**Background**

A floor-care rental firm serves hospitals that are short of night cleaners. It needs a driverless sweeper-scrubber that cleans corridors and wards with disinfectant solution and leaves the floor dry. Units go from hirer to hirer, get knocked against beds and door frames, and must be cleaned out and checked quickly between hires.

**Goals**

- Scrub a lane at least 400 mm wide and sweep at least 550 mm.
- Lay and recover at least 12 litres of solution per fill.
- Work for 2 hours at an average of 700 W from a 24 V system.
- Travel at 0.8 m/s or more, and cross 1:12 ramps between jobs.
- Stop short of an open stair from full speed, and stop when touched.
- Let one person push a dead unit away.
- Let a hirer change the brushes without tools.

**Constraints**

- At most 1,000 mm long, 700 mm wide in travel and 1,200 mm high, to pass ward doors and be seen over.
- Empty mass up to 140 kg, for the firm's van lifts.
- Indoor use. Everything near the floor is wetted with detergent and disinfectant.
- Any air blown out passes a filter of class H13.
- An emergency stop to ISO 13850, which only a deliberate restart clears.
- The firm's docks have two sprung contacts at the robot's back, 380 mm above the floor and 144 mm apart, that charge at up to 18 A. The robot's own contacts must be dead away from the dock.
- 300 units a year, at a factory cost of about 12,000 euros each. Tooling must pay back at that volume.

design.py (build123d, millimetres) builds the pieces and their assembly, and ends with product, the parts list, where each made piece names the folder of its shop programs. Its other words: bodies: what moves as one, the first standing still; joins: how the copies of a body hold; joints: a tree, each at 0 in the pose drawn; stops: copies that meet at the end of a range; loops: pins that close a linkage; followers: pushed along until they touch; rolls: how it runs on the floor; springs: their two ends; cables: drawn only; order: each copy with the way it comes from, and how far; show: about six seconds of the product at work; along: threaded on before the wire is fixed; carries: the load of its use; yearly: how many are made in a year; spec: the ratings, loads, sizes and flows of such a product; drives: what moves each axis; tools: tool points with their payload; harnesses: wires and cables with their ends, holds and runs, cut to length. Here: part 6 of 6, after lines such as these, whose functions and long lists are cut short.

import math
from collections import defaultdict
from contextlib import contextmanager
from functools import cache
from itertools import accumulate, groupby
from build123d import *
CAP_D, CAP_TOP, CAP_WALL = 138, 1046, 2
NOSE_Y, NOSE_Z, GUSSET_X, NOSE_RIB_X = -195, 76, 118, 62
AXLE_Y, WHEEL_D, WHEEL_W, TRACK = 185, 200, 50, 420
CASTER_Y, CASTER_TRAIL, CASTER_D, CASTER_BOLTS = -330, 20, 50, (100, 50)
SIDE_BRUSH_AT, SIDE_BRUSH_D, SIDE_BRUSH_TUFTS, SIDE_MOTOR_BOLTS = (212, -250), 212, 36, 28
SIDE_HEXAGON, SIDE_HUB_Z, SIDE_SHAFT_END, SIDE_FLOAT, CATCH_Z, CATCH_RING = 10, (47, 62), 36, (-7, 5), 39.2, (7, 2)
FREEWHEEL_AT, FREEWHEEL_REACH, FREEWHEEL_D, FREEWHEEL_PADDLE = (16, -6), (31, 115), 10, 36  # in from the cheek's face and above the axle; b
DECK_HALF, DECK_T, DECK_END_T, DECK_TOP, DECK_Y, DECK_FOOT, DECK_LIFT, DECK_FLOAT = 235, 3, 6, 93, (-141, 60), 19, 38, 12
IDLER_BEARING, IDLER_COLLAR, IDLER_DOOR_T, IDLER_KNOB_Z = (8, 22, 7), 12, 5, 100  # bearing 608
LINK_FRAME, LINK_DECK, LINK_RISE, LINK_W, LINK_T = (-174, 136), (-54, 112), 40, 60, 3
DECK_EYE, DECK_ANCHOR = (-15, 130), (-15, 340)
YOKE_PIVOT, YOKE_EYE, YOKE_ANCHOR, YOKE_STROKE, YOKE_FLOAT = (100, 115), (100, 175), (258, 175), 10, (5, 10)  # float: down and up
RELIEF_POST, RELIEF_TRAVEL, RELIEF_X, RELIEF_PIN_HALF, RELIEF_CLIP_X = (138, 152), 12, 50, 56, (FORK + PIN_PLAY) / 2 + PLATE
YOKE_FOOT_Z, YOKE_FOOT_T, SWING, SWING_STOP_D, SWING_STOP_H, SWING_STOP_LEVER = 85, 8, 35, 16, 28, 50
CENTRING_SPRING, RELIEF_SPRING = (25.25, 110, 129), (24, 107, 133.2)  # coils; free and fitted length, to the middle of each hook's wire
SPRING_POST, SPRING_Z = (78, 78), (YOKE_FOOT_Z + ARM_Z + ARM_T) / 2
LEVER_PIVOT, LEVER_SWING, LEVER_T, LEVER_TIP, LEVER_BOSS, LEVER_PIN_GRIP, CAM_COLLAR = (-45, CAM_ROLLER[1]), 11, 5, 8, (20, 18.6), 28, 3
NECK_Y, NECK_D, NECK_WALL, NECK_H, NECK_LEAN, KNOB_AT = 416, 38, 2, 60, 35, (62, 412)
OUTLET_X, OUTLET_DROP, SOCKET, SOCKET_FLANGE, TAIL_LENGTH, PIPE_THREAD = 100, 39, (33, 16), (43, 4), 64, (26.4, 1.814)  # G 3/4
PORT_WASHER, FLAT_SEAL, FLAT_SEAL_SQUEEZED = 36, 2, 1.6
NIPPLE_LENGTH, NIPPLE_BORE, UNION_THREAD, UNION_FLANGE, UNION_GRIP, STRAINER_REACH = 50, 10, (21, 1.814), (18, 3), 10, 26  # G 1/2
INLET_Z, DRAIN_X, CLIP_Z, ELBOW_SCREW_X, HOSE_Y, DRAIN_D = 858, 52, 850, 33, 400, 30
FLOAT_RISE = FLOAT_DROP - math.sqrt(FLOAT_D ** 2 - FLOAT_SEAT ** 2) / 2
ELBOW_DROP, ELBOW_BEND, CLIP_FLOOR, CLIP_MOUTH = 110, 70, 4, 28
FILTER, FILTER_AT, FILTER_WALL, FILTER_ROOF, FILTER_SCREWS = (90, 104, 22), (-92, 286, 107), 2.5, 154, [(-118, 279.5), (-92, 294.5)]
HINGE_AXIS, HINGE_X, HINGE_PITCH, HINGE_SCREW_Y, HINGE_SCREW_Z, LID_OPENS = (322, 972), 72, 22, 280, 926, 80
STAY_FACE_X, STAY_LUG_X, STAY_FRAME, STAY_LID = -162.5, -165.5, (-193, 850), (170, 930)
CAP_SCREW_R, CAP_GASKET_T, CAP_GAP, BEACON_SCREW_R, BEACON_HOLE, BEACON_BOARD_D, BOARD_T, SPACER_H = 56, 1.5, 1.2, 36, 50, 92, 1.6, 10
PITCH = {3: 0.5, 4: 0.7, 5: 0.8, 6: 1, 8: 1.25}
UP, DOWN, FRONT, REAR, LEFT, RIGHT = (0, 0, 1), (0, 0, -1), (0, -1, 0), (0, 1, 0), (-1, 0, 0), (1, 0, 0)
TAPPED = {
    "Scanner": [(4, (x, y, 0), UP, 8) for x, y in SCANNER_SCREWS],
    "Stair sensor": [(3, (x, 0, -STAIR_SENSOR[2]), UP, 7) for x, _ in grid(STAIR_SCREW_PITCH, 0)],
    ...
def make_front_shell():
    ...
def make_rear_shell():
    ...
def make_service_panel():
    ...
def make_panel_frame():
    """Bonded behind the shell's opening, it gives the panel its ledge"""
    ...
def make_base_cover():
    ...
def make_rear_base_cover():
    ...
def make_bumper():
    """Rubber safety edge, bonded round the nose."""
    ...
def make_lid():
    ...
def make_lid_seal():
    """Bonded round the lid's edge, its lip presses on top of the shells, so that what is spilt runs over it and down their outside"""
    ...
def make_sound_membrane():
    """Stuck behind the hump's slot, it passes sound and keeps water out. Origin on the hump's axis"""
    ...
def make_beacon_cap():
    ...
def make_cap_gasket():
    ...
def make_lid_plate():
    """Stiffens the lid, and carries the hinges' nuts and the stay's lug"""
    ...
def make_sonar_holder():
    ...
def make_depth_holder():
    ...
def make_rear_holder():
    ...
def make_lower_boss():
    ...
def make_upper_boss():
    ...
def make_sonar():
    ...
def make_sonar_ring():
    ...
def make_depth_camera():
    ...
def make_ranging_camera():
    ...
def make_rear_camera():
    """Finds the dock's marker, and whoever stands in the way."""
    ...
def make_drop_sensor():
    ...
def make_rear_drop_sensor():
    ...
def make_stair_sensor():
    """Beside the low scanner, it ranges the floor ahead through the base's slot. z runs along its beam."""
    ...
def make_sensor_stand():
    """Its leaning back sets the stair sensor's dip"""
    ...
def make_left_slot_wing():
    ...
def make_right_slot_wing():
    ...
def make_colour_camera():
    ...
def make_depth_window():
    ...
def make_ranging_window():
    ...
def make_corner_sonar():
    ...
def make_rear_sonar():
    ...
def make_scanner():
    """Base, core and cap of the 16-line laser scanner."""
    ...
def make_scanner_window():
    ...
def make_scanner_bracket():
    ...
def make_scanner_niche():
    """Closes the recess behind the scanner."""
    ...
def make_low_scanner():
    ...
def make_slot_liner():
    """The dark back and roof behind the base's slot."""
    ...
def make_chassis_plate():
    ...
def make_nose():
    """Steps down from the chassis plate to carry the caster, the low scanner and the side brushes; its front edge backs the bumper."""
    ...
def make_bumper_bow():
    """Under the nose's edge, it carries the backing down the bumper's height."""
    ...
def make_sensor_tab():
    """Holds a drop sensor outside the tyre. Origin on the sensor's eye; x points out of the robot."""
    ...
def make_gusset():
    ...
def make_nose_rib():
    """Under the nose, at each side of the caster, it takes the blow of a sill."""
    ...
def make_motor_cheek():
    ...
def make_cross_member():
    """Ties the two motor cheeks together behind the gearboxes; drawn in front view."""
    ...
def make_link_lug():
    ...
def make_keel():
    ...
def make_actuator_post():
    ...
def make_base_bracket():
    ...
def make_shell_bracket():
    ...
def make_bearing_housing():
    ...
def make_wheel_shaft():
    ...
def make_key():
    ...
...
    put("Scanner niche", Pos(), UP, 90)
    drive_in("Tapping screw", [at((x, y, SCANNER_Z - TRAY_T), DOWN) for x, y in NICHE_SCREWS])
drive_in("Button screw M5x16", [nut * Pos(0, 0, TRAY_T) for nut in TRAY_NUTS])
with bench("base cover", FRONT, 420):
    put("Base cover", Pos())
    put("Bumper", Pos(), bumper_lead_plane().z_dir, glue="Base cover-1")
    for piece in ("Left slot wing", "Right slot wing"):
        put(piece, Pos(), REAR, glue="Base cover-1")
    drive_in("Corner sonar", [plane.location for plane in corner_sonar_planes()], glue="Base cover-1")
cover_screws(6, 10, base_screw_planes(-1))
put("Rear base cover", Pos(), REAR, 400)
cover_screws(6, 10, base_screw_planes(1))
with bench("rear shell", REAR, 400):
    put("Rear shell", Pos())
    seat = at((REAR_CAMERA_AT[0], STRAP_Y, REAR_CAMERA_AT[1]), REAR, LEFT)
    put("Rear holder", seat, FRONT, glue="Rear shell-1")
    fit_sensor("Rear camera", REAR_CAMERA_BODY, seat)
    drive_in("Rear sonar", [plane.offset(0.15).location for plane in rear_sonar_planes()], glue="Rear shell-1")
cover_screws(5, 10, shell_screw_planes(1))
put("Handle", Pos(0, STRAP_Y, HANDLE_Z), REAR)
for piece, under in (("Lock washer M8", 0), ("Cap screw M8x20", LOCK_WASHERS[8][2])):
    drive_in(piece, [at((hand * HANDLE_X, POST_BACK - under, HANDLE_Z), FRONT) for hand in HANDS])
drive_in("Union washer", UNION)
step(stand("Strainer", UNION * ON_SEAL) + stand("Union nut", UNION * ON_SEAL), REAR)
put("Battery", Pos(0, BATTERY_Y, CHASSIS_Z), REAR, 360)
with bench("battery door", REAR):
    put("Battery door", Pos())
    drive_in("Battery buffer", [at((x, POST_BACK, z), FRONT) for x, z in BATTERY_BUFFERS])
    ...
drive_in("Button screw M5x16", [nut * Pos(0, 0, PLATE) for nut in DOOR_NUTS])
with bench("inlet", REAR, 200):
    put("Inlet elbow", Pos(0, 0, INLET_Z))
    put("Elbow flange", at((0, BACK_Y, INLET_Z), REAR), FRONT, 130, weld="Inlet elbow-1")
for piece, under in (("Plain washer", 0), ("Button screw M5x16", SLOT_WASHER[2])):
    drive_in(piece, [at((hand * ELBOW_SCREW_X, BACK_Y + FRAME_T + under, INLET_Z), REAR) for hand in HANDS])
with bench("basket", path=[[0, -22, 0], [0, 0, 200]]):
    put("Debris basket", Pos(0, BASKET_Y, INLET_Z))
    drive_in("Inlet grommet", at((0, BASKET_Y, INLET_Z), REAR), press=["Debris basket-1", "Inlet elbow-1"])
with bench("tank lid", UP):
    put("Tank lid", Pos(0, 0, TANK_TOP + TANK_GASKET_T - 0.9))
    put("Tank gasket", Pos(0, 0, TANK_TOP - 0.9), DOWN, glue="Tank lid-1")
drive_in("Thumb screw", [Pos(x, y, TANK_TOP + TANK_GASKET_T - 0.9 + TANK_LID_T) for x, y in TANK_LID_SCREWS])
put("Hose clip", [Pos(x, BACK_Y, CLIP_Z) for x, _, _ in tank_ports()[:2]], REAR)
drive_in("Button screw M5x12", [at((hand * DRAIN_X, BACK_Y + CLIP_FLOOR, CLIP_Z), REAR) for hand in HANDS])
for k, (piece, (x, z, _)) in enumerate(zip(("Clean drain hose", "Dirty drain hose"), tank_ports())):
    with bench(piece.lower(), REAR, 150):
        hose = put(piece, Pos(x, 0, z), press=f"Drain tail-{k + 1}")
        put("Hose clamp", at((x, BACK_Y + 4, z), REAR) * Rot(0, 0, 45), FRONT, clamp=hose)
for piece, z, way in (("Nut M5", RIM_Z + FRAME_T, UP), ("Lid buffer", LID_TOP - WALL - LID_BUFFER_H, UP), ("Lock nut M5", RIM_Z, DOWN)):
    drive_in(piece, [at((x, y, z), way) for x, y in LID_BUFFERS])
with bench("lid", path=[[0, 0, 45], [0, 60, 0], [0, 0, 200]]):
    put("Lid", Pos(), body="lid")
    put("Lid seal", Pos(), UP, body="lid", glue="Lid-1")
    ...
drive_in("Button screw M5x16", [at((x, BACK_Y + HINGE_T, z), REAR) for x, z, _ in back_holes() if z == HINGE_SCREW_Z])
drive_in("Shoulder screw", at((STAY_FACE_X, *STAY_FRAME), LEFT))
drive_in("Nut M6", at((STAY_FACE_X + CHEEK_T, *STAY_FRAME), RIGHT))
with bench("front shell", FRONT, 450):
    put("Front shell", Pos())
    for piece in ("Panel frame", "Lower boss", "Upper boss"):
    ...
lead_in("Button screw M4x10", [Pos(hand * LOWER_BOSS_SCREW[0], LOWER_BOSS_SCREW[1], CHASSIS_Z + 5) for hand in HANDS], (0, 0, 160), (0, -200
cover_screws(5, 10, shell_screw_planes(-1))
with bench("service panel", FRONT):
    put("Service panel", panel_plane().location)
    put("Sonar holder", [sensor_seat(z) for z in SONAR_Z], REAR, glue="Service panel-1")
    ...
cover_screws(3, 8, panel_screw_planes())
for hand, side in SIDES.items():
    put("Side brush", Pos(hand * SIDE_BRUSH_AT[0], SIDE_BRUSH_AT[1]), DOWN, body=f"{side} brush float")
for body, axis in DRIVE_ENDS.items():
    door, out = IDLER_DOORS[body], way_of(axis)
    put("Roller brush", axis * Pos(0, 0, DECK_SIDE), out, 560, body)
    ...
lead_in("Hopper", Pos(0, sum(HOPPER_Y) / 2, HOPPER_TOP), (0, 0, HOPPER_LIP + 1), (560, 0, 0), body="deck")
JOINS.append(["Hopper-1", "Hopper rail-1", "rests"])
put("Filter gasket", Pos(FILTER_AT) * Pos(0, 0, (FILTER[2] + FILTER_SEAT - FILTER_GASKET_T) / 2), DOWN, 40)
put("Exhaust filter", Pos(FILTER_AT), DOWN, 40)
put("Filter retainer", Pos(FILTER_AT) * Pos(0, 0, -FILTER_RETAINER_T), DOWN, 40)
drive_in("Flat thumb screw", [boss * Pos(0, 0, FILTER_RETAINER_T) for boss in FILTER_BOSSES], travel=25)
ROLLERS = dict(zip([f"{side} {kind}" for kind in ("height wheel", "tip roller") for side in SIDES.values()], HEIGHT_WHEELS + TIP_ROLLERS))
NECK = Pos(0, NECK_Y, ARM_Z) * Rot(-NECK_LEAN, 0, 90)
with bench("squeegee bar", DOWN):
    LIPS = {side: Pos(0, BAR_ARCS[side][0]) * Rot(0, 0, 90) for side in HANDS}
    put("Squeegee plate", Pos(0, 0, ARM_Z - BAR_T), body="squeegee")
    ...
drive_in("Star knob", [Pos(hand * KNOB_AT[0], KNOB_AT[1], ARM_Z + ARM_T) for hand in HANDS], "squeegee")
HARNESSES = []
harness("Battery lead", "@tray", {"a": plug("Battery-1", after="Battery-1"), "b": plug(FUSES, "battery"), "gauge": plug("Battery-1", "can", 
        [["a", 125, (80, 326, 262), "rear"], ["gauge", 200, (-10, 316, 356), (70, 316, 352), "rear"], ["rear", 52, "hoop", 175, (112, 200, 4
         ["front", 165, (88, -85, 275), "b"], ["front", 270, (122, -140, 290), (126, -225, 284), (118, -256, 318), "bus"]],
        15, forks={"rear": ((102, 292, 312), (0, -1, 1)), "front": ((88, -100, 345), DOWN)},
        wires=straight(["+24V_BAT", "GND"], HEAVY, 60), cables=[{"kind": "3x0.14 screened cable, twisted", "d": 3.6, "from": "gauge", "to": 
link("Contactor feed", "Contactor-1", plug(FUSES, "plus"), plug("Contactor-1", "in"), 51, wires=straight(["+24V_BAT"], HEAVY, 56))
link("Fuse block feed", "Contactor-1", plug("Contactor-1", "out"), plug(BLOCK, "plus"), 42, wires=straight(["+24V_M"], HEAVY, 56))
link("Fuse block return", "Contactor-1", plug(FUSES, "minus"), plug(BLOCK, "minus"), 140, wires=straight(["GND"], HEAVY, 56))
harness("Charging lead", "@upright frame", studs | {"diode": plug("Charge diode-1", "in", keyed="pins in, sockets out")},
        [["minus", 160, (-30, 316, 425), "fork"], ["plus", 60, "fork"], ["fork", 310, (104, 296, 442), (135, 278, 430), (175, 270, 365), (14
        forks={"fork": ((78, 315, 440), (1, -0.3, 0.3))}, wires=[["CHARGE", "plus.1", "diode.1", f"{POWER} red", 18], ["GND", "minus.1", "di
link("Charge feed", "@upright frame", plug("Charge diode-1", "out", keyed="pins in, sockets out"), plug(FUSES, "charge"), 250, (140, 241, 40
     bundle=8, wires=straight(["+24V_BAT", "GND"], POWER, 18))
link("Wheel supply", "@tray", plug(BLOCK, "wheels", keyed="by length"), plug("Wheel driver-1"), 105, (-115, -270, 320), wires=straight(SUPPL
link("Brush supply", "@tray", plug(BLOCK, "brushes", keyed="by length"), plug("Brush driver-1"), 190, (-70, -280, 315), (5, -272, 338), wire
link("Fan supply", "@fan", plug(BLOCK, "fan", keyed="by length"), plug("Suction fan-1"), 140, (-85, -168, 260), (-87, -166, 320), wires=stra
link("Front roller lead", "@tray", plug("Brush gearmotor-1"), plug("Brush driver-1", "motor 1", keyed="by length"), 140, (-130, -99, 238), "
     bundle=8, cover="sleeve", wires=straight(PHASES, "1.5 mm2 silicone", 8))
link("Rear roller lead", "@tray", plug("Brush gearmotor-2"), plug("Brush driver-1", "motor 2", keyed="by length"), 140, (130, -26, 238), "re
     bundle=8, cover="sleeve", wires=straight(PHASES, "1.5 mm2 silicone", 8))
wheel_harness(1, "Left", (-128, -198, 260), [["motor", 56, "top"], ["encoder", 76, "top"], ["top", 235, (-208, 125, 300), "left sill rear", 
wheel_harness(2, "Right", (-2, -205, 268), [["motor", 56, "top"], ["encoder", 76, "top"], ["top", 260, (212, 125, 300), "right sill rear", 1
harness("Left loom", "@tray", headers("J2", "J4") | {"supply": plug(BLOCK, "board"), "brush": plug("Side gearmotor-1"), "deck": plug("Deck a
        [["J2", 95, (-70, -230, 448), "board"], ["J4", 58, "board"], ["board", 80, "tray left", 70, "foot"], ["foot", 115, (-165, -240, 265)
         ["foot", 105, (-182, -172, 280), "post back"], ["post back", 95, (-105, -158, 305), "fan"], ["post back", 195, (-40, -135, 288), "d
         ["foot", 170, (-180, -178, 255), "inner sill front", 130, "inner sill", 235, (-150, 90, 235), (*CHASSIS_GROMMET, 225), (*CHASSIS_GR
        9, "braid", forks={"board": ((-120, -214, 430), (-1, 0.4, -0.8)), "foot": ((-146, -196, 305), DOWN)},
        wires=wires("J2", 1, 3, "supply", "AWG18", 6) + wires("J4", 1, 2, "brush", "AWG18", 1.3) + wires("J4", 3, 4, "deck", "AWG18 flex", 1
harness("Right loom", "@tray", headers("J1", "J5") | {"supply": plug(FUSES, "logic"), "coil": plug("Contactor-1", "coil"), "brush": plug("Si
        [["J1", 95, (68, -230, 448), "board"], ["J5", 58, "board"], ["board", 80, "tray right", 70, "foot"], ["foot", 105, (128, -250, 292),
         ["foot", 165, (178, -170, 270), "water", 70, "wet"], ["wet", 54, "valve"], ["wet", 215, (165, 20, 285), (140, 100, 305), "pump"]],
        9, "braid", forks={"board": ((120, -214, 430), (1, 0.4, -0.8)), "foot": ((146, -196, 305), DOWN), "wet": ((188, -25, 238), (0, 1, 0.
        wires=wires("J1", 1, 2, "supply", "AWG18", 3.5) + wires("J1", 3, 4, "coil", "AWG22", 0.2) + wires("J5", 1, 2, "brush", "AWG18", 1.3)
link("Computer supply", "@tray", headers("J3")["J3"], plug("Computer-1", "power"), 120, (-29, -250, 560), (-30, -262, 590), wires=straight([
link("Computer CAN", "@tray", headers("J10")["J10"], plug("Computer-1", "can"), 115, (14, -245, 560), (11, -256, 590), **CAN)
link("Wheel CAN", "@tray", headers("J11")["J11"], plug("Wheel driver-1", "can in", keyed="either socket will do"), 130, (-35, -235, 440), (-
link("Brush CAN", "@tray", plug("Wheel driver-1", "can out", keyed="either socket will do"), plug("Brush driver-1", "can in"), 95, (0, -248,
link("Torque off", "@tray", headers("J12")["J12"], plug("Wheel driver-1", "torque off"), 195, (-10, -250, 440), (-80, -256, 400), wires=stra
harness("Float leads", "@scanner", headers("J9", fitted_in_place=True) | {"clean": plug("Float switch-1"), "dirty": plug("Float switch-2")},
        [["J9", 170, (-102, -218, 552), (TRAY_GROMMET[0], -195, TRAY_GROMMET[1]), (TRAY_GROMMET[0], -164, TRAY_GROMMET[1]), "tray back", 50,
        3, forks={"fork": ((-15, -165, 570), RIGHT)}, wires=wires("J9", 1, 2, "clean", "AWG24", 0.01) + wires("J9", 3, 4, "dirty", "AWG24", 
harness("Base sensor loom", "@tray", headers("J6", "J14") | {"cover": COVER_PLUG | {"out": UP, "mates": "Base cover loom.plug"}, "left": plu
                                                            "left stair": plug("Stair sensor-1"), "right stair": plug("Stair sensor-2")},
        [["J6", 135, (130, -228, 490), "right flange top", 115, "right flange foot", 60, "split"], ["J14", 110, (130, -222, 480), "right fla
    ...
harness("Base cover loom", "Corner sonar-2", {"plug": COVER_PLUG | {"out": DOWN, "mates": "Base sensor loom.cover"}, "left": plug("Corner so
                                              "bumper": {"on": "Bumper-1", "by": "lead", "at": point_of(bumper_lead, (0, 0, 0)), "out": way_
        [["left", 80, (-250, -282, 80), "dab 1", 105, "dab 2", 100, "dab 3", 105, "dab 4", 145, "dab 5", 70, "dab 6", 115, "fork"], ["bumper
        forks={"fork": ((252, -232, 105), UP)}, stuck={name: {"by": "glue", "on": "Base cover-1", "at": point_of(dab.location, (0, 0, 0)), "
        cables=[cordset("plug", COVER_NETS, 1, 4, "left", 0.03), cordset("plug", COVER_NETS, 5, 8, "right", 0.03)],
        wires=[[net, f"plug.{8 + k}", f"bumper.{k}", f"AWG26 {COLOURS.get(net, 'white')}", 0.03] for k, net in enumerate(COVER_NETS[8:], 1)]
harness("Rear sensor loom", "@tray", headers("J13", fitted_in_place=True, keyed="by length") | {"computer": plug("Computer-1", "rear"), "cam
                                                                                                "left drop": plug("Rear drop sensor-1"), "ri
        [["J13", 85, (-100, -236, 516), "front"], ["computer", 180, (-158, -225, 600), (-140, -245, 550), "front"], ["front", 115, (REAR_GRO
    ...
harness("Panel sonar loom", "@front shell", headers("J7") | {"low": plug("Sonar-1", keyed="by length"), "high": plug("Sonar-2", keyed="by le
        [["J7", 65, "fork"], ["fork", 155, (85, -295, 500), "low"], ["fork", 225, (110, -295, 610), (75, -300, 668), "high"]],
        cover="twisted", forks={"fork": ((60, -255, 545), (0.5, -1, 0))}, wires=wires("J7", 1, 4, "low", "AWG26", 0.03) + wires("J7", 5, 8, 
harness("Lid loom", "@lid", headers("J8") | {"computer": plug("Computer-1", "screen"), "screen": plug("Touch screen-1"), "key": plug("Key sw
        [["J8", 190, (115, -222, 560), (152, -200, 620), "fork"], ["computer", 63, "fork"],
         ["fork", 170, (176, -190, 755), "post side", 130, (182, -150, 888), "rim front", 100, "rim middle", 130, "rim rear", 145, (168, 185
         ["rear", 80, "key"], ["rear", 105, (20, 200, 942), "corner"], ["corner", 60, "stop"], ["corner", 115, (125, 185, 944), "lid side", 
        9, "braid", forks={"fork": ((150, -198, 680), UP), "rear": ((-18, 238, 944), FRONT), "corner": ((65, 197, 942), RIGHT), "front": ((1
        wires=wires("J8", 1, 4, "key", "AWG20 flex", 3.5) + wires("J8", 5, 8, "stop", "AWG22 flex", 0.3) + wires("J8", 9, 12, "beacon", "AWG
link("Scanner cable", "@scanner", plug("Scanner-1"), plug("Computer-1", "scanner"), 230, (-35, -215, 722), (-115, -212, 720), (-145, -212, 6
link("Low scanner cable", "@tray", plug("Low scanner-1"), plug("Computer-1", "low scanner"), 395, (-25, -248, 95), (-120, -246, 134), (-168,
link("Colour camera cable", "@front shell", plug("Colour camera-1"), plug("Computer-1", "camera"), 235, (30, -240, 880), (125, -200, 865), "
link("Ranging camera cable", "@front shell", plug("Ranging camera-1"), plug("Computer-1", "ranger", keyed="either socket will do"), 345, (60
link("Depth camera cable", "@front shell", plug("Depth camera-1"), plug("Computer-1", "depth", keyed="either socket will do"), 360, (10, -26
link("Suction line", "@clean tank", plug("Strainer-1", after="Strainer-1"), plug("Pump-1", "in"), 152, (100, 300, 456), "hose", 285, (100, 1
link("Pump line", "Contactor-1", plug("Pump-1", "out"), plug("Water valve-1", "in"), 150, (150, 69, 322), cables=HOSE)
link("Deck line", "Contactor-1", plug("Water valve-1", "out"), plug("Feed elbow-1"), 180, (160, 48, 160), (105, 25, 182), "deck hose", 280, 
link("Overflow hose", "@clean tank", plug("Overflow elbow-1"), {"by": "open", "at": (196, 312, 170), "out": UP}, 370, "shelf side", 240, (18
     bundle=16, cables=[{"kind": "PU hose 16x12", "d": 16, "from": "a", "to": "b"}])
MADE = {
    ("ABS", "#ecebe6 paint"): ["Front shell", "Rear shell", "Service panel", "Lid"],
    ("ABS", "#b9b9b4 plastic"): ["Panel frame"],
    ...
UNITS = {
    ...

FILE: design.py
    "heavy washer DIN 7349 5.3 x 15 x 2, stainless": [("Plain washer", "stainless steel", "stainless steel 304", 2.4)],
    "flush blind rivet nut M5": [("Rivet nut", "zinc steel", "steel", 1.5)],
    "rubber buffer 20 x 23, tapped M6": [("Battery buffer", "black rubber", "rubber NR", 14)],
    "ideal diode module 32 V 30 A": [("Charge diode", "#23262a paint", "aluminium", 60)],
    "formed exhaust hose 38 mm, 440 long": [("Exhaust hose", "black rubber", "rubber EPDM", 140)],
    "washable HEPA H13 filter cassette 104 x 90 x 22": [("Exhaust filter", "white plastic", "PP", 60)],
    "hexagon spacer M3 x 10": [("Board spacer", "brass", "brass C360", 2)],
    "cranked lid hinge 40 x 5, stainless": [("Hinge base", "stainless steel", "stainless steel 304", 95), ("Hinge leaf", "stainless steel", "stainless steel 304", 80)],
    "friction gas stay 80 N, stroke 150": [("Stay tube", "black paint", "steel", 160), ("Stay rod", "chrome", "steel", 60)],
    "LiFePO4 battery 25.6 V 80 Ah with management board, gauge on CAN, protection, 100 A fuse and thermistors": [("Battery", "#27476e paint", "steel", 20000)],
    "battery fuse box 32 V: 80 A main, 5 A logic, 20 A charge": [("Main fuse box", "black plastic", "PA6-GF30 V0", 240)],
    "fuse block 32 V: 25 A wheels, 20 A brushes, 20 A fan, 7.5 A board": [("Fuse block", "black plastic", "PA6-GF30 V0", 220)],
    "sealed DC contactor 100 A, coil 24 V 4 W": [("Contactor", "#3a3a3a plastic", "PA6-GF30 V0", 330)],
    "two-axis servo driver 24 V 2 x 25 A peak, CAN, brake outputs, safe torque off": [("Wheel driver", "#23262a paint", "aluminium", 520)],
    "two-channel brushless driver 24 V 2 x 15 A, CAN": [("Brush driver", "#23262a paint", "aluminium", 480)],
    "fanless industrial computer 24 V 60 W with radio, inertial sensor, CAN and two PoE ports": [("Computer", "#8d9399 paint", "aluminium", 1600)],
    "16-line laser scanner 8 W, PoE": [("Scanner", "aluminium", "aluminium", 760), ("Scanner window", "#06333a plastic", "PC", 70)],
    "2D laser scanner 3 W, PoE": [("Low scanner", "#101312 plastic", "PC", 260)],
    "depth camera 5 V 2 W, USB": [("Depth camera", "#303030 paint", "aluminium", 75)],
    "low ranging camera 5 V 2 W, USB": [("Ranging camera", "#303030 paint", "aluminium", 55)],
    "colour camera 5 V 1 W, USB": [("Colour camera", "black plastic", "ABS", 20)],
    "twin ultrasonic sensor 5 V": [("Sonar", "#17140f plastic", "ABS", 18), ("Sonar ring", "#c4c2b8 paint", "aluminium", 1)],
    "sealed ultrasonic sensor 5 V, 19 mm": [("Corner sonar", "#17140f plastic", "ABS", 12)],
    "sealed ultrasonic sensor 5 V, 19 mm, with socket": [("Rear sonar", "#17140f plastic", "ABS", 12)],
    "small stereo depth camera 5 V 2 W, USB": [("Rear camera", "#17140f plastic", "ABS", 35)],
    "infrared drop-off sensor 5 V, IP67, M8 socket at the side, high while it sees the floor": [("Drop sensor", "black plastic", "ABS", 8)],
    "infrared drop-off sensor 5 V, IP67, M8 socket on top, range 250, high while it sees the floor": [("Rear drop sensor", "black plastic", "ABS", 8)],
    "time-of-flight laser ranger 5 V 0.5 W, IP65, 100 Hz, high while it sees the floor": [("Stair sensor", "#17140f plastic", "ABS", 12)],
    "rubber safety edge 20 x 20, 450 long, 15 overtravel, 8.2 k end resistor": [("Bumper", "#1c1c18 rubber", "rubber EPDM", 130)],
    "self-adhesive lip seal 14 x 6, 1750 long, ends bonded": [("Lid seal", "#ecebe6 rubber", "rubber EPDM", 55)],
    "self-adhesive waterproof acoustic membrane 64 x 12": [("Sound membrane", "black plastic", "fabric", 0.2)],
    "10 inch touch screen 5 V 6 W, USB-C": [("Touch screen", "#0d0f12 plastic", "glass", 750)],
    "emergency stop button 22 mm, twist release, two break contacts": [("Stop button", "#d0201a plastic", "PA6", 60)],
    "key switch 22 mm, 10 A, off, on and spring-return start": [("Key switch", "chrome", "zinc", 60)],
    "panel nut M22 x 1": [("Panel nut", "black plastic", "PA6", 3)],
    "cable bushing for a 20 mm hole": [("Snap bushing", "black plastic", "PA6", 1)],
    "cable bushing for a 44 mm hole": [("Gusset bushing", "black plastic", "PA6", 3)],
    "self-adhesive cable tie mount 19 x 19": [("Tie mount", "black plastic", "PA6", 1)],
}
STANDARD = {"Bearing inner ring": "BEARING 6204", "Bearing outer ring": "BEARING 6204", "Pin clip": "DIN6799 8", "Float pin": "ISO2338 3x60", "Tapping screw": "TAPPING 2.9x9.5",
            "Long tapping screw": "TAPPING 2.9x13", "Clinch nut": "CLINCH M4", "Insert M3": "INSERT M3x4", "Insert M5": "INSERT M5x6", "Drive pin": "ISO2338 4x36", "Door dowel": "ISO2338 6x16", "Brush catch": "ORING 7x2"}
# What detergent water reaches is stainless.
WETTED = {"Pin clip": "stainless spring steel 301", "Float pin": "stainless steel 316", "Tapping screw": "stainless steel 316", "Long tapping screw": "stainless steel 304", "Drive pin": "stainless steel 304", "Door dowel": "stainless steel 304"}
FASTENERS = {"Cap screw": "ISO4762", "Button screw": "ISO7380", "Countersunk screw": "ISO10642", "Hexagon screw": "ISO4017", "Lock nut": "ISO7040", "Nut": "ISO4032"}
# Further threads of bought pieces: outside or not, diameter, pitch, and from z to z.
THREADS = {"Shoulder screw": (True, 6, 1, 0, -11), "Stay screw": (True, 6, 1, 0, -11), "Weld stud": (True, 8, 1.25, 25, 2), "Thumb screw": (True, 5, 0.8, 0, -16), "Fan mount": (True, 4, 0.7, 0, -8), "Lid buffer": (True, 5, 0.8, 0, -20),
           "Flat thumb screw": (True, 5, 0.8, 0, -16), "Spray plug": (True, 10, 1, 0, -8), "Feed elbow": (True, 10, 1, 0, -8), "Stop button": (True, 22, 1, 0, -14), "Key switch": (True, 22, 1, 0, -14),
           "Feed nipple": (True, *PIPE_THREAD, 0, -14), "Drain tail": (True, *PIPE_THREAD, 0, -14), "Tank socket": (False, *PIPE_THREAD, 0, -SOCKET[1]),
           "Union nut": (False, *UNION_THREAD, -FLAT_SEAL_SQUEEZED - UNION_GRIP, UNION_FLANGE[1]),
           "Rivet nut": (False, 5, 0.8, -4, -11), "Panel nut": (False, 22, 1, 0, 6), "Board spacer": (False, 3, 0.5, 0, SPACER_H)}


def piece_list():
    pieces = {name: {"folder": name.lower().replace(" ", "_"), "material": material, "finish": finish} for (material, finish), names in MADE.items() for name in names}
    pieces |= {name: {"bought": unit, "finish": finish, "material": material, "grams": grams} for unit, parts in UNITS.items() for name, finish, material, grams in parts if name in PLACES}
    pieces |= {name: {"bought": size} for name, size in STANDARD.items()}
    for name, material in WETTED.items():
        pieces[name] |= {"finish": "stainless steel", "material": material}
    for name in PLACES:
        kind, _, size = name.rpartition(" ")
        if kind in FASTENERS:
            pieces[name] = {"bought": f"{FASTENERS[kind]} {size}", "finish": "stainless steel", "material": "stainless steel 304"}
    for name, holes in TAPPED.items():
        pieces[name]["threads"] = [{"male": False, "d": d, "pitch": PITCH[d], "from": mouth, "to": Vector(mouth) + Vector(way) * depth} for d, mouth, way, depth in holes]
    for name, (male, d, pitch, start, end) in [*THREADS.items(), ("Feed nipple", (True, *UNION_THREAD, NIPPLE_LENGTH, NIPPLE_LENGTH - UNION_GRIP - 4))]:
        pieces[name].setdefault("threads", []).append({"male": male, "d": d, "pitch": pitch, "from": [0, 0, start], "to": [0, 0, end]})
    return pieces


# ================================================================ axes and drives


def hinge(name, on, moves, point, axis, **more):
    return {"name": name, "type": "hinge", "on": on, "moves": moves, "at": list(point), "axis": list(axis), **more}


def slide(name, on, moves, start, end, x=0, **more):
    """Along the line from one point of the side view to another."""
    return {"name": name, "type": "slide", "on": on, "moves": moves, "at": [x, *start], "axis": way_of(toward(start, end)), **more}


def spring(copy, start, end, sizes):
    """Hooked on one body at its origin, and on another at its far end."""
    return {"copy": copy, "from": [start, point_of(place_of(copy), (0, 0, 0))], "to": [end, point_of(place_of(copy), (0, 0, sizes[2]))]}


ANCHOR_HOME = {"squeegee relief.slide": 0, "squeegee relief.turn": 0}  # where its springs hold it under the bar's own weight

JOINTS = [
    hinge("caster swivel", "frame", "caster fork", (0, CASTER_Y, 62), UP),
    hinge("caster wheel", "caster fork", "caster wheel", (0, *CASTER_AXLE), RIGHT),
    hinge("lower link", "frame", "lower link", (0, *LINK_FRAME), RIGHT),
    hinge("upper link", "frame", "upper link", (0, LINK_FRAME[0], LINK_FRAME[1] + LINK_RISE), RIGHT),
    hinge("deck level", "lower link", "deck", (0, *LINK_DECK), RIGHT),
    hinge("deck actuator", "frame", "deck actuator", (0, *DECK_ANCHOR), RIGHT),
    slide("deck lift", "deck actuator", "deck rod", DECK_EYE, DECK_ANCHOR, range=[-DECK_FLOAT, DECK_LIFT]),
    hinge("yoke", "frame", "yoke", (0, *YOKE_PIVOT), RIGHT),
    {"name": "squeegee relief", "type": "turn-slide", "on": "frame", "moves": "anchor", "at": [0, *YOKE_ANCHOR], "axis": REAR, "about": RIGHT, "range": [0, RELIEF_TRAVEL], "after": ANCHOR_HOME | {"squeegee lift": YOKE_STROKE}},
    hinge("squeegee actuator", "anchor", "squeegee actuator", (0, *YOKE_ANCHOR), RIGHT),
    slide("squeegee lift", "squeegee actuator", "squeegee rod", YOKE_ANCHOR, YOKE_EYE, range=[-YOKE_FLOAT[0], YOKE_STROKE], after=ANCHOR_HOME),
    hinge("squeegee swing", "yoke", "squeegee", (*KING_PIN_AT, SPRING_Z), UP, range=[-SWING, SWING]),
    hinge("centring lever", "yoke", "centring lever", (*LEVER_PIVOT, SPRING_Z), UP, range=[0, LEVER_SWING]),
    hinge("cam roller", "centring lever", "cam roller", point_of(place_of(CAM_RING), (0, 0, IDLER_BEARING[2] / 2)), UP),
    *(hinge(name, "squeegee", name, point_of(place, (0, 0, 8)), way_of(place)) for name, place in ROLLERS.items()),
    hinge("lid", "frame", "lid", (0, *HINGE_AXIS), LEFT, range=[0, LID_OPENS], holds_by=["Stay tube-1", "Stay rod-1"]),
    hinge("stay", "frame", "stay", (STAY_X, *STAY_FRAME), RIGHT),
    slide("stay stroke", "stay", "stay rod", STAY_FRAME, STAY_LID, STAY_X),
    {"name": "float ball", "type": "slide", "on": "frame", "moves": "float ball", "at": point_of(place_of("Float ball-1"), (0, 0, 0)), "axis": UP, "range": [0, FLOAT_RISE], "holds_by": "load"},
]
DRIVES = [
    {"joint": "deck lift", "by": ["Deck actuator-1", "Deck actuator rod-1"], "rated": 500, "peak": 500, "speed": 10},
    {"joint": "squeegee lift", "by": ["Squeegee actuator-1", "Squeegee actuator rod-1"], "rated": 500, "peak": 500, "speed": 3},
]
for k, (hand, side) in enumerate(SIDES.items(), 1):
    JOINTS += [
        hinge(f"{side} wheel", "frame", f"{side} wheel", (hand * TRACK / 2, AXLE_Y, WHEEL_D / 2), RIGHT),
        hinge(f"{side} side brush", "frame", f"{side} side brush", (hand * SIDE_BRUSH_AT[0], SIDE_BRUSH_AT[1], NOSE_Z), (0, 0, -hand)),
        # Over a hollow in the floor, or as its bristles wear, the brush sinks as far as its O-ring.
        slide(f"{side} brush float", f"{side} side brush", f"{side} brush float", *((SIDE_BRUSH_AT[1], z) for z in SIDE_HUB_Z), hand * SIDE_BRUSH_AT[0], range=list(SIDE_FLOAT), holds_by="load"),
        hinge(f"{side} freewheel", "frame", f"{side} freewheel", point_of(FREEWHEELS[side], (0, 0, FREEWHEEL_REACH[0] + 7)), (0, -hand, 0), range=[0, 90], holds_by=[f"Wheel gearmotor-{k}", f"Freewheel lever-{k}"]),
    ]
    DRIVES += [
        {"joint": f"{side} wheel", "by": [f"Wheel gearmotor-{k}", f"Wheel gearmotor output-{k}"], "rated": 12, "peak": 25, "speed": 570, "brake": True},
        {"joint": f"{side} side brush", "by": [f"Side gearmotor-{k}", f"Side gearmotor shaft-{k}"], "rated": 1.5, "peak": 4, "speed": 720},
    ]
# The rollers turn toward each other on the floor.
for k, ((body, axis), way) in enumerate(zip(DRIVE_ENDS.items(), (RIGHT, LEFT)), 1):
    JOINTS.append(hinge(body, "deck", body, point_of(axis, (0, 0, 0)), way))
    DRIVES.append({"joint": body, "by": [f"Brush gearmotor-{k}", f"Brush gearmotor shaft-{k}"], "rated": 1.6, "peak": 3.2, "speed": 6000})


def brushes(seconds):
    """How far the four brushes have turned after so long."""
    return {f"{side} side brush": 540 * seconds for side in SIDES.values()} | {roller: 1500 * seconds for roller in DRIVE_ENDS}


def copies(name, piece):
    return [place * piece for place in PLACES[name]]


if __name__ == "__main__":
    assembly = Compound(children=[
        *copies("Chassis plate", make_chassis_plate()),  # Chassis plate
        *copies("Nose", make_nose()),  # Nose
        *copies("Gusset", make_gusset()),  # Gusset
        *copies("Nose rib", make_nose_rib()),  # Nose rib
        *copies("Bumper bow", make_bumper_bow()),  # Bumper bow
        *copies("Sensor tab", make_sensor_tab()),  # Sensor tab
        *copies("Link lug", make_link_lug()),  # Link lug
        *copies("Keel", make_keel()),  # Keel
        *copies("Motor cheek", make_motor_cheek()),  # Motor cheek
        *copies("Cross member", make_cross_member()),  # Cross member
        *copies("Actuator post", make_actuator_post()),  # Actuator post
        *copies("Base bracket", make_base_bracket()),  # Base bracket
        *copies("Tie mount", make_tie_mount()),  # Tie mount
        *copies("Snap bushing", make_snap_bushing()),  # Snap bushing
        *copies("Gusset bushing", make_gusset_bushing()),  # Gusset bushing
        *copies("Yoke foot", make_yoke_foot()),  # Yoke foot
        *copies("Yoke", make_yoke()),  # Yoke
        *copies("Spring post", make_spring_post()),  # Spring post
        *copies("Swing stop", make_swing_stop()),  # Swing stop
        *copies("Flanged bush", make_flanged_bush()),  # Flanged bush
        *copies("Trailing arm", make_trailing_arm()),  # Trailing arm
        *copies("Arm boss", make_arm_boss()),  # Arm boss
        *copies("Swing bush", make_swing_bush()),  # Swing bush
        *copies("King pin", make_king_pin()),  # King pin
        *copies("Lock washer M8", make_lock_washer(8)),  # Lock washer M8
        *copies("Hexagon screw M8x20", make_hexagon_screw(8, 20)),  # Hexagon screw M8x20
        *copies("Centring spring", make_centring_spring()),  # Centring spring
        *copies("Centring cam", make_centring_cam()),  # Centring cam
        *copies("Centring lever", make_centring_lever()),  # Centring lever
        *copies("Lever boss", make_lever_boss()),  # Lever boss
        *copies("Lever pin", make_lever_pin()),  # Lever pin
        *copies("Cam roller pin", make_cam_roller_pin()),  # Cam roller pin
        *copies("Relief pin", make_relief_pin()),  # Relief pin
        *copies("Relief spring", make_relief_spring()),  # Relief spring
        *copies("Squeegee actuator", make_squeegee_actuator()),  # Squeegee actuator
        *copies("Squeegee actuator rod", make_squeegee_actuator_rod()),  # Squeegee actuator rod
        *copies("Yoke spacer", make_yoke_spacer()),  # Yoke spacer
        *copies("Yoke pin", make_yoke_pin()),  # Yoke pin
        *copies("Pin clip", make_pin_clip()),  # Pin clip
        *copies("Pivot pin", make_pivot_pin()),  # Pivot pin
        *copies("Eye spacer", make_eye_spacer()),  # Eye spacer
        *copies("Lift link", make_lift_link()),  # Lift link
        *copies("Deck actuator", make_deck_actuator()),  # Deck actuator
        *copies("Deck actuator rod", make_deck_actuator_rod()),  # Deck actuator rod
        *copies("Deck hood", make_deck_hood()),  # Deck hood
        *copies("Deck cheek", make_deck_cheek()),  # Deck cheek
        *copies("Left deck end", make_left_deck_end()),  # Left deck end
        *copies("Right deck end", make_right_deck_end()),  # Right deck end
        *copies("Hopper rail", make_hopper_rail()),  # Hopper rail
        *copies("Spray bar", make_spray_bar()),  # Spray bar
        *copies("Spray plug", make_spray_plug()),  # Spray plug
        *copies("Button screw M4x10", make_button_screw(4, 10)),  # Button screw M4x10
        *copies("Feed elbow", make_feed_elbow()),  # Feed elbow
        *copies("Brush gearmotor", make_brush_gearmotor()),  # Brush gearmotor
        *copies("Brush gearmotor shaft", make_brush_gearmotor_shaft()),  # Brush gearmotor shaft
        *copies("Cap screw M5x30", make_cap_screw(5, 30)),  # Cap screw M5x30
        *copies("Drive hub", make_drive_hub()),  # Drive hub
        *copies("Drive pin", make_drive_pin()),  # Drive pin
        *copies("Wheel gearmotor", make_wheel_gearmotor()),  # Wheel gearmotor
        *copies("Wheel gearmotor output", make_wheel_gearmotor_output()),  # Wheel gearmotor output
        *copies("Freewheel lever", make_freewheel_lever()),  # Freewheel lever
        *copies("Bearing housing", make_bearing_housing()),  # Bearing housing
        *copies("Wheel shaft", make_wheel_shaft()),  # Wheel shaft
        *copies("Bearing inner ring", make_bearing_inner_ring()),  # Bearing inner ring
        *copies("Bearing outer ring", make_bearing_outer_ring()),  # Bearing outer ring
        *copies("Seal sleeve", make_seal_sleeve()),  # Seal sleeve
        *copies("Lip seal", make_lip_seal()),  # Lip seal
        *copies("Key", make_key()),  # Key
        *copies("Cap screw M6x25", make_cap_screw(6, 25)),  # Cap screw M6x25
        *copies("Wheel", make_wheel()),  # Wheel
        *copies("Tyre", make_tyre()),  # Tyre
        *copies("Wheel washer", make_wheel_washer()),  # Wheel washer
        *copies("Side gearmotor", make_side_gearmotor()),  # Side gearmotor
        *copies("Side gearmotor shaft", make_side_gearmotor_shaft()),  # Side gearmotor shaft
        *copies("Brush catch", make_brush_catch()),  # Brush catch
        *copies("Caster plate", make_caster_plate()),  # Caster plate
        *copies("Caster fork", make_caster_fork()),  # Caster fork
        *copies("Caster wheel", make_caster_wheel()),  # Caster wheel
        *copies("Button screw M6x16", make_button_screw(6, 16)),  # Button screw M6x16
        *copies("Lock nut M6", make_lock_nut(6)),  # Lock nut M6
        *copies("Low scanner", make_low_scanner()),  # Low scanner
        *copies("Cap screw M3x12", make_cap_screw(3, 12)),  # Cap screw M3x12
        *copies("Drop sensor", make_drop_sensor()),  # Drop sensor
        *copies("Rear drop sensor", make_rear_drop_sensor()),  # Rear drop sensor
        *copies("Stair sensor", make_stair_sensor()),  # Stair sensor
        *copies("Sensor stand", make_sensor_stand()),  # Sensor stand
        *copies("Slot liner", make_slot_liner()),  # Slot liner
        *copies("Button screw M4x6", make_button_screw(4, 6)),  # Button screw M4x6
        *copies("Main fuse box", make_main_fuse_box()),  # Main fuse box
        *copies("Fuse block", make_fuse_block()),  # Fuse block
        *copies("Pump", make_pump()),  # Pump
        *copies("Water valve", make_water_valve()),  # Water valve
        *copies("Charge diode", make_charge_diode()),  # Charge diode
        *copies("Contactor", make_contactor()),  # Contactor
        *copies("Cap screw M4x8", make_cap_screw(4, 8)),  # Cap screw M4x8
        *copies("Battery strap", make_battery_strap()),  # Battery strap
        *copies("Tank shelf", make_tank_shelf()),  # Tank shelf
        *copies("Outrigger", make_outrigger()),  # Outrigger
        *copies("Tank stop", make_tank_stop()),  # Tank stop
        *copies("Front post", make_front_post()),  # Front post
        *copies("Post foot", make_post_foot()),  # Post foot
        *copies("Rear post", make_rear_post()),  # Rear post
        *copies("Top rim", make_top_rim()),  # Top rim
        *copies("Top strap", make_top_strap()),  # Top strap
        *copies("Stay lug", make_stay_lug()),  # Stay lug
        *copies("Shell bracket", make_shell_bracket()),  # Shell bracket
        *copies("Rivet nut", make_rivet_nut()),  # Rivet nut
        *copies("Cap screw M8x20", make_cap_screw(8, 20)),  # Cap screw M8x20
        *copies("Lock nut M8", make_lock_nut(8)),  # Lock nut M8
        *copies("Suction fan", make_suction_fan()),  # Suction fan
        *copies("Fan mount", make_fan_mount()),  # Fan mount
        *copies("Fan seal", make_fan_seal()),  # Fan seal
        *copies("Button screw M4x8", make_button_screw(4, 8)),  # Button screw M4x8
        *copies("Exhaust hose", make_exhaust_hose()),  # Exhaust hose
        *copies("Filter box", make_filter_box()),  # Filter box
        *copies("Clean tank", make_clean_tank()),  # Clean tank
        *copies("Tank socket", make_tank_socket()),  # Tank socket
        *copies("Overflow elbow", make_overflow_elbow()),  # Overflow elbow
        *copies("Filler funnel", make_filler_funnel()),  # Filler funnel
        *copies("Fitting grommet", make_fitting_grommet()),  # Fitting grommet
        *copies("Strainer", make_strainer()),  # Strainer
        *copies("Union nut", make_union_nut()),  # Union nut
        *copies("Union washer", make_union_washer()),  # Union washer
        *copies("Feed nipple", make_feed_nipple()),  # Feed nipple
        *copies("Port washer", make_port_washer()),  # Port washer
        *copies("Float switch", make_float_switch()),  # Float switch
        *copies("Filler cap", make_filler_cap()),  # Filler cap
        *copies("Recovery tank", make_recovery_tank()),  # Recovery tank
        *copies("Standpipe", make_standpipe()),  # Standpipe
        *copies("Float housing", make_float_housing()),  # Float housing
        *copies("Tapping screw", make_tapping_screw()),  # Tapping screw
        *copies("Float ball", make_float_ball()),  # Float ball
        *copies("Float pin", make_float_pin()),  # Float pin
        *copies("Insert M5", make_insert(5, 6)),  # Insert M5
        *copies("Drain tail", make_drain_tail()),  # Drain tail
        *copies("Inlet grommet", make_inlet_grommet()),  # Inlet grommet
        *copies("Electronics tray", make_electronics_tray()),  # Electronics tray
        *copies("Clinch nut", make_clinch_nut()),  # Clinch nut
        *copies("Board spacer", make_board_spacer()),  # Board spacer
        *copies("Button screw M3x6", make_button_screw(3, 6)),  # Button screw M3x6
        *copies("Controller board", make_controller_board()),  # Controller board
        *copies("Computer", make_computer()),  # Computer
        *copies("Wheel driver", make_wheel_driver()),  # Wheel driver
        *copies("Brush driver", make_brush_driver()),  # Brush driver
        *copies("Scanner bracket", make_scanner_bracket()),  # Scanner bracket
        *copies("Scanner", make_scanner()),  # Scanner
        *copies("Scanner window", make_scanner_window()),  # Scanner window
        *copies("Scanner niche", make_scanner_niche()),  # Scanner niche
        *copies("Button screw M5x16", make_button_screw(5, 16)),  # Button screw M5x16
        *copies("Base cover", make_base_cover()),  # Base cover
        *copies("Bumper", make_bumper()),  # Bumper
        *copies("Left slot wing", make_left_slot_wing()),  # Left slot wing
        *copies("Right slot wing", make_right_slot_wing()),  # Right slot wing
        *copies("Corner sonar", make_corner_sonar()),  # Corner sonar
        *copies("Cover washer M6", make_cover_washer(6)),  # Cover washer M6
        *copies("Button screw M6x10", make_button_screw(6, 10)),  # Button screw M6x10
        *copies("Rear base cover", make_rear_base_cover()),  # Rear base cover
        *copies("Rear shell", make_rear_shell()),  # Rear shell
        *copies("Rear holder", make_rear_holder()),  # Rear holder
        *copies("Rear camera", make_rear_camera()),  # Rear camera
        *copies("Rear sonar", make_rear_sonar()),  # Rear sonar
        *copies("Cover washer M5", make_cover_washer(5)),  # Cover washer M5
        *copies("Button screw M5x10", make_button_screw(5, 10)),  # Button screw M5x10
        *copies("Handle", make_handle()),  # Handle
        *copies("Battery", make_battery()),  # Battery
        *copies("Battery door", make_battery_door()),  # Battery door
        *copies("Battery buffer", make_battery_buffer()),  # Battery buffer
        *copies("Contact block", make_contact_block()),  # Contact block
        *copies("Contact bush", make_contact_bush()),  # Contact bush
        *copies("Lock washer M4", make_lock_washer(4)),  # Lock washer M4
        *copies("Charging contact", make_charging_contact()),  # Charging contact
        *copies("Countersunk screw M4x30", make_countersunk_screw(4, 30)),  # Countersunk screw M4x30
        *copies("Nut M4", make_nut(4)),  # Nut M4
        *copies("Button screw M4x16", make_button_screw(4, 16)),  # Button screw M4x16
        *copies("Inlet elbow", make_inlet_elbow()),  # Inlet elbow
        *copies("Elbow flange", make_elbow_flange()),  # Elbow flange
        *copies("Plain washer", make_plain_washer()),  # Plain washer
        *copies("Button screw M5x12", make_button_screw(5, 12)),  # Button screw M5x12
        *copies("Debris basket", make_debris_basket()),  # Debris basket
        *copies("Tank lid", make_tank_lid()),  # Tank lid
        *copies("Tank gasket", make_tank_gasket()),  # Tank gasket
        *copies("Thumb screw", make_thumb_screw()),  # Thumb screw
        *copies("Hose clip", make_hose_clip()),  # Hose clip
        *copies("Clean drain hose", make_clean_drain_hose()),  # Clean drain hose
        *copies("Dirty drain hose", make_dirty_drain_hose()),  # Dirty drain hose
        *copies("Hose clamp", make_hose_clamp()),  # Hose clamp
        *copies("Nut M5", make_nut(5)),  # Nut M5
        *copies("Lid buffer", make_lid_buffer()),  # Lid buffer
        *copies("Lock nut M5", make_lock_nut(5)),  # Lock nut M5
        *copies("Lid", make_lid()),  # Lid
        *copies("Lid seal", make_lid_seal()),  # Lid seal
        *copies("Sound membrane", make_sound_membrane()),  # Sound membrane
        *copies("Lid plate", make_lid_plate()),  # Lid plate
        *copies("Touch screen", make_touch_screen()),  # Touch screen

        *copies("Stop button", make_stop_button()),  # Stop button
        *copies("Panel nut", make_panel_nut()),  # Panel nut
        *copies("Key switch", make_key_switch()),  # Key switch
        *copies("Beacon board", make_beacon_board()),  # Beacon board
        *copies("Cap gasket", make_cap_gasket()),  # Cap gasket
        *copies("Beacon cap", make_beacon_cap()),  # Beacon cap
        *copies("Long tapping screw", make_long_tapping_screw()),  # Long tapping screw
        *copies("Hinge base", make_hinge_base()),  # Hinge base
        *copies("Hinge leaf", make_hinge_leaf()),  # Hinge leaf
        *copies("Button screw M5x20", make_button_screw(5, 20)),  # Button screw M5x20
        *copies("Stay tube", make_stay_tube()),  # Stay tube
        *copies("Stay rod", make_stay_rod()),  # Stay rod
        *copies("Stay screw", make_stay_screw()),  # Stay screw
        *copies("Nut M6", make_nut(6)),  # Nut M6
        *copies("Shoulder screw", make_shoulder_screw()),  # Shoulder screw
        *copies("Front shell", make_front_shell()),  # Front shell
        *copies("Panel frame", make_panel_frame()),  # Panel frame
        *copies("Lower boss", make_lower_boss()),  # Lower boss
        *copies("Upper boss", make_upper_boss()),  # Upper boss
        *copies("Insert M3", make_insert(3, 4)),  # Insert M3
        *copies("Ranging camera", make_ranging_camera()),  # Ranging camera
        *copies("Colour camera", make_colour_camera()),  # Colour camera
        *copies("Ranging window", make_ranging_window()),  # Ranging window
        *copies("Service panel", make_service_panel()),  # Service panel
        *copies("Sonar holder", make_sonar_holder()),  # Sonar holder
        *copies("Depth holder", make_depth_holder()),  # Depth holder
        *copies("Sonar", make_sonar()),  # Sonar
        *copies("Sonar ring", make_sonar_ring()),  # Sonar ring
        *copies("Depth camera", make_depth_camera()),  # Depth camera
        *copies("Depth window", make_depth_window()),  # Depth window
        *copies("Cover washer M3", make_cover_washer(3)),  # Cover washer M3
        *copies("Button screw M3x8", make_button_screw(3, 8)),  # Button screw M3x8
        *copies("Side brush", make_side_brush()),  # Side brush
        *copies("Roller brush", make_roller_brush()),  # Roller brush
        *copies("Idler door", make_idler_door()),  # Idler door
        *copies("Door dowel", make_door_dowel()),  # Door dowel
        *copies("Idler pin", make_idler_pin()),  # Idler pin
        *copies("Idler inner ring", make_idler_inner_ring()),  # Idler inner ring
        *copies("Idler outer ring", make_idler_outer_ring()),  # Idler outer ring
        *copies("Idler hub", make_idler_hub()),  # Idler hub
        *copies("Hopper", make_hopper()),  # Hopper
        *copies("Exhaust filter", make_exhaust_filter()),  # Exhaust filter
        *copies("Filter gasket", make_filter_gasket()),  # Filter gasket
        *copies("Filter retainer", make_filter_retainer()),  # Filter retainer
        *copies("Flat thumb screw", make_flat_thumb_screw()),  # Flat thumb screw
        *copies("Squeegee plate", make_squeegee_plate()),  # Squeegee plate
        *copies("Front lip", make_front_lip()),  # Front lip
        *copies("Rear lip", make_rear_lip()),  # Rear lip
        *copies("Wheel lug", make_wheel_lug()),  # Wheel lug
        *copies("Suction neck", make_suction_neck()),  # Suction neck
        *copies("Weld stud", make_weld_stud()),  # Weld stud
        *copies("Front blade", make_front_blade()),  # Front blade
        *copies("Front band", make_front_band()),  # Front band
        *copies("Rear blade", make_rear_blade()),  # Rear blade
        *copies("Rear band", make_rear_band()),  # Rear band
        *copies("End plug", make_end_plug()),  # End plug
        *copies("Roller", make_roller()),  # Roller
        *copies("Star knob", make_star_knob()),  # Star knob
    ])

product = {
    "name": "Hospital floor sweeping and scrubbing robot",
    "yearly": 300,
    "pieces": piece_list(),
    "bodies": BODIES,
    "joins": JOINS,
    "joints": JOINTS,
    "loops": [
        {"between": ["upper link", "deck"], "at": [0, LINK_DECK[0], LINK_DECK[1] + LINK_RISE], "axis": RIGHT},
        {"between": ["deck rod", "deck"], "at": [0, *DECK_EYE], "axis": RIGHT},
        {"between": ["squeegee rod", "yoke"], "at": [0, *YOKE_EYE], "axis": RIGHT},
        {"between": ["stay rod", "lid"], "at": [STAY_X, *STAY_LID], "axis": RIGHT},
    ],
    "stops": [
        {"joint": "lid", "at": 0, "between": ["Lid-1", "Lid buffer-1"]},
        {"joint": "lid", "at": LID_OPENS, "between": ["Stay rod-1", "Stay tube-1"]},
        {"joint": "squeegee swing", "at": SWING, "between": ["Centring cam-1", "Swing stop-1"]},
        {"joint": "squeegee swing", "at": -SWING, "between": ["Centring cam-1", "Swing stop-2"]},
        *({"joint": "squeegee relief.slide", "at": end, "between": ["Relief pin-1", "Keel-1"]} for end in (0, RELIEF_TRAVEL)),
    ],
    "followers": [{"joint": "centring lever", "between": [CAM_RING, "Centring cam-1"], "toward": -1}],
    "springs": [spring("Centring spring-1", "yoke", "centring lever", CENTRING_SPRING), *(spring(f"Relief spring-{k}", "frame", "anchor", RELIEF_SPRING) for k in (1, 2))],
    "drives": DRIVES,
    "rolls": {"along": FRONT, "wheels": [["left wheel", "Tyre-1"], ["right wheel", "Tyre-2"], ["caster wheel", "Caster wheel-1", "Caster wheel-2"], ["left height wheel", "Roller-1"], ["right height wheel", "Roller-2"]]},
    "tools": [{"on": "Clean tank-1", "at": [45, 100, 610], "payload_kg": 23}, {"on": "Recovery tank-1", "at": [-46, 78, 725], "payload_kg": 18}],
    "carries": [{"on": ["Tank shelf-1"], "newtons": 410}],
    "harnesses": HARNESSES,
    # 25.6 V from the battery, 60 A with every load at its rating, through the 80 A main fuse. The battery's gauge speaks CAN.
    # Logic rail, 5 A, always live: controller J1, key switch (J8), then computer (J3), 5 V converter, beacon and stop circuit.
    #   Computer: both scanners by PoE, four cameras and the screen by USB, CAN to the controller (J10).
    #   5 V, 1 A: microcontroller, six ultrasonic sensors (J6, J7, J13), safety edge (J6), four drop sensors (J6, J13), two stair sensors (J14),
    #     float switches (J9), the fan's speed and tacho (J4).
    # Protective stop, for a broken scanner's field or a missing floor: the wheels are braked over CAN, water and brushes stop, and a switch in the
    #   return of the safe torque off (J12) opens. Relays, fan and lifts stay live, and the robot goes on by itself once the way is clear.
    # Emergency stop: two relays in series feed the contactor's coil (J1) and the wheel driver's safe torque off (J12). Either contact of the
    #   stop button, a pressed or broken safety edge, or a silent microcontroller drops them, and only the key's start position sets them again.
    # Power rail, 56 A, behind the contactor:
    #   wheel driver 25 A (motors, brakes, encoders and freewheel switches), brush driver 20 A (both rollers), fan 20 A,
    #   controller J2 7.5 A (side brushes, pump and valve, each behind its own resettable fuse, and both actuators, on J4 and J5).
    # Charge, 20 A: the door's contacts, the diode, the main fuse box.
    "cables": [{"d": NECK_D + 6, "finish": "black rubber", "through": [["frame", [0, NECK_Y, INLET_Z - ELBOW_DROP], DOWN], ["frame", [0, NECK_Y, 600], DOWN], ["squeegee", point_of(NECK, (0, 0, NECK_H)), way_of(NECK, DOWN)]]}],
    "order": ORDER,
    "show": [
        {"move": {"deck lift": DECK_LIFT, "squeegee lift": YOKE_STROKE, **ANCHOR_HOME, "lid": LID_OPENS}, "seconds": 1.2},
        {"move": {"deck lift": 0, "squeegee lift": 0, **ANCHOR_HOME, "lid": 0}, "seconds": 1.2},
        {"light": True, "seconds": 0.3},
        {"move": {"roll": 400, "squeegee swing": 20, **brushes(1.2)}, "seconds": 1.2, "steady": True},
        {"move": {"roll": 800, "squeegee swing": -20, **brushes(2.4)}, "seconds": 1.2, "steady": True},
        {"move": {"roll": 1200, "squeegee swing": 0, **brushes(3.6)}, "seconds": 1.2, "steady": True},
    ],
    "spec": {"size": [636, None, CAP_TOP], "grams": 122000, "volts": 24, "watts": 700, "run_hours": 2,
             # The pressure is below the room's as far as the fan
             "flows": [{"of": "air", "bar": 0.12, "in": [0, NECK_Y, INLET_Z - ELBOW_DROP + 5], "out": [FILTER_AT[0] + 7, FILTER_AT[1], FILTER_AT[2] - 1], "bore": 12}]},
}
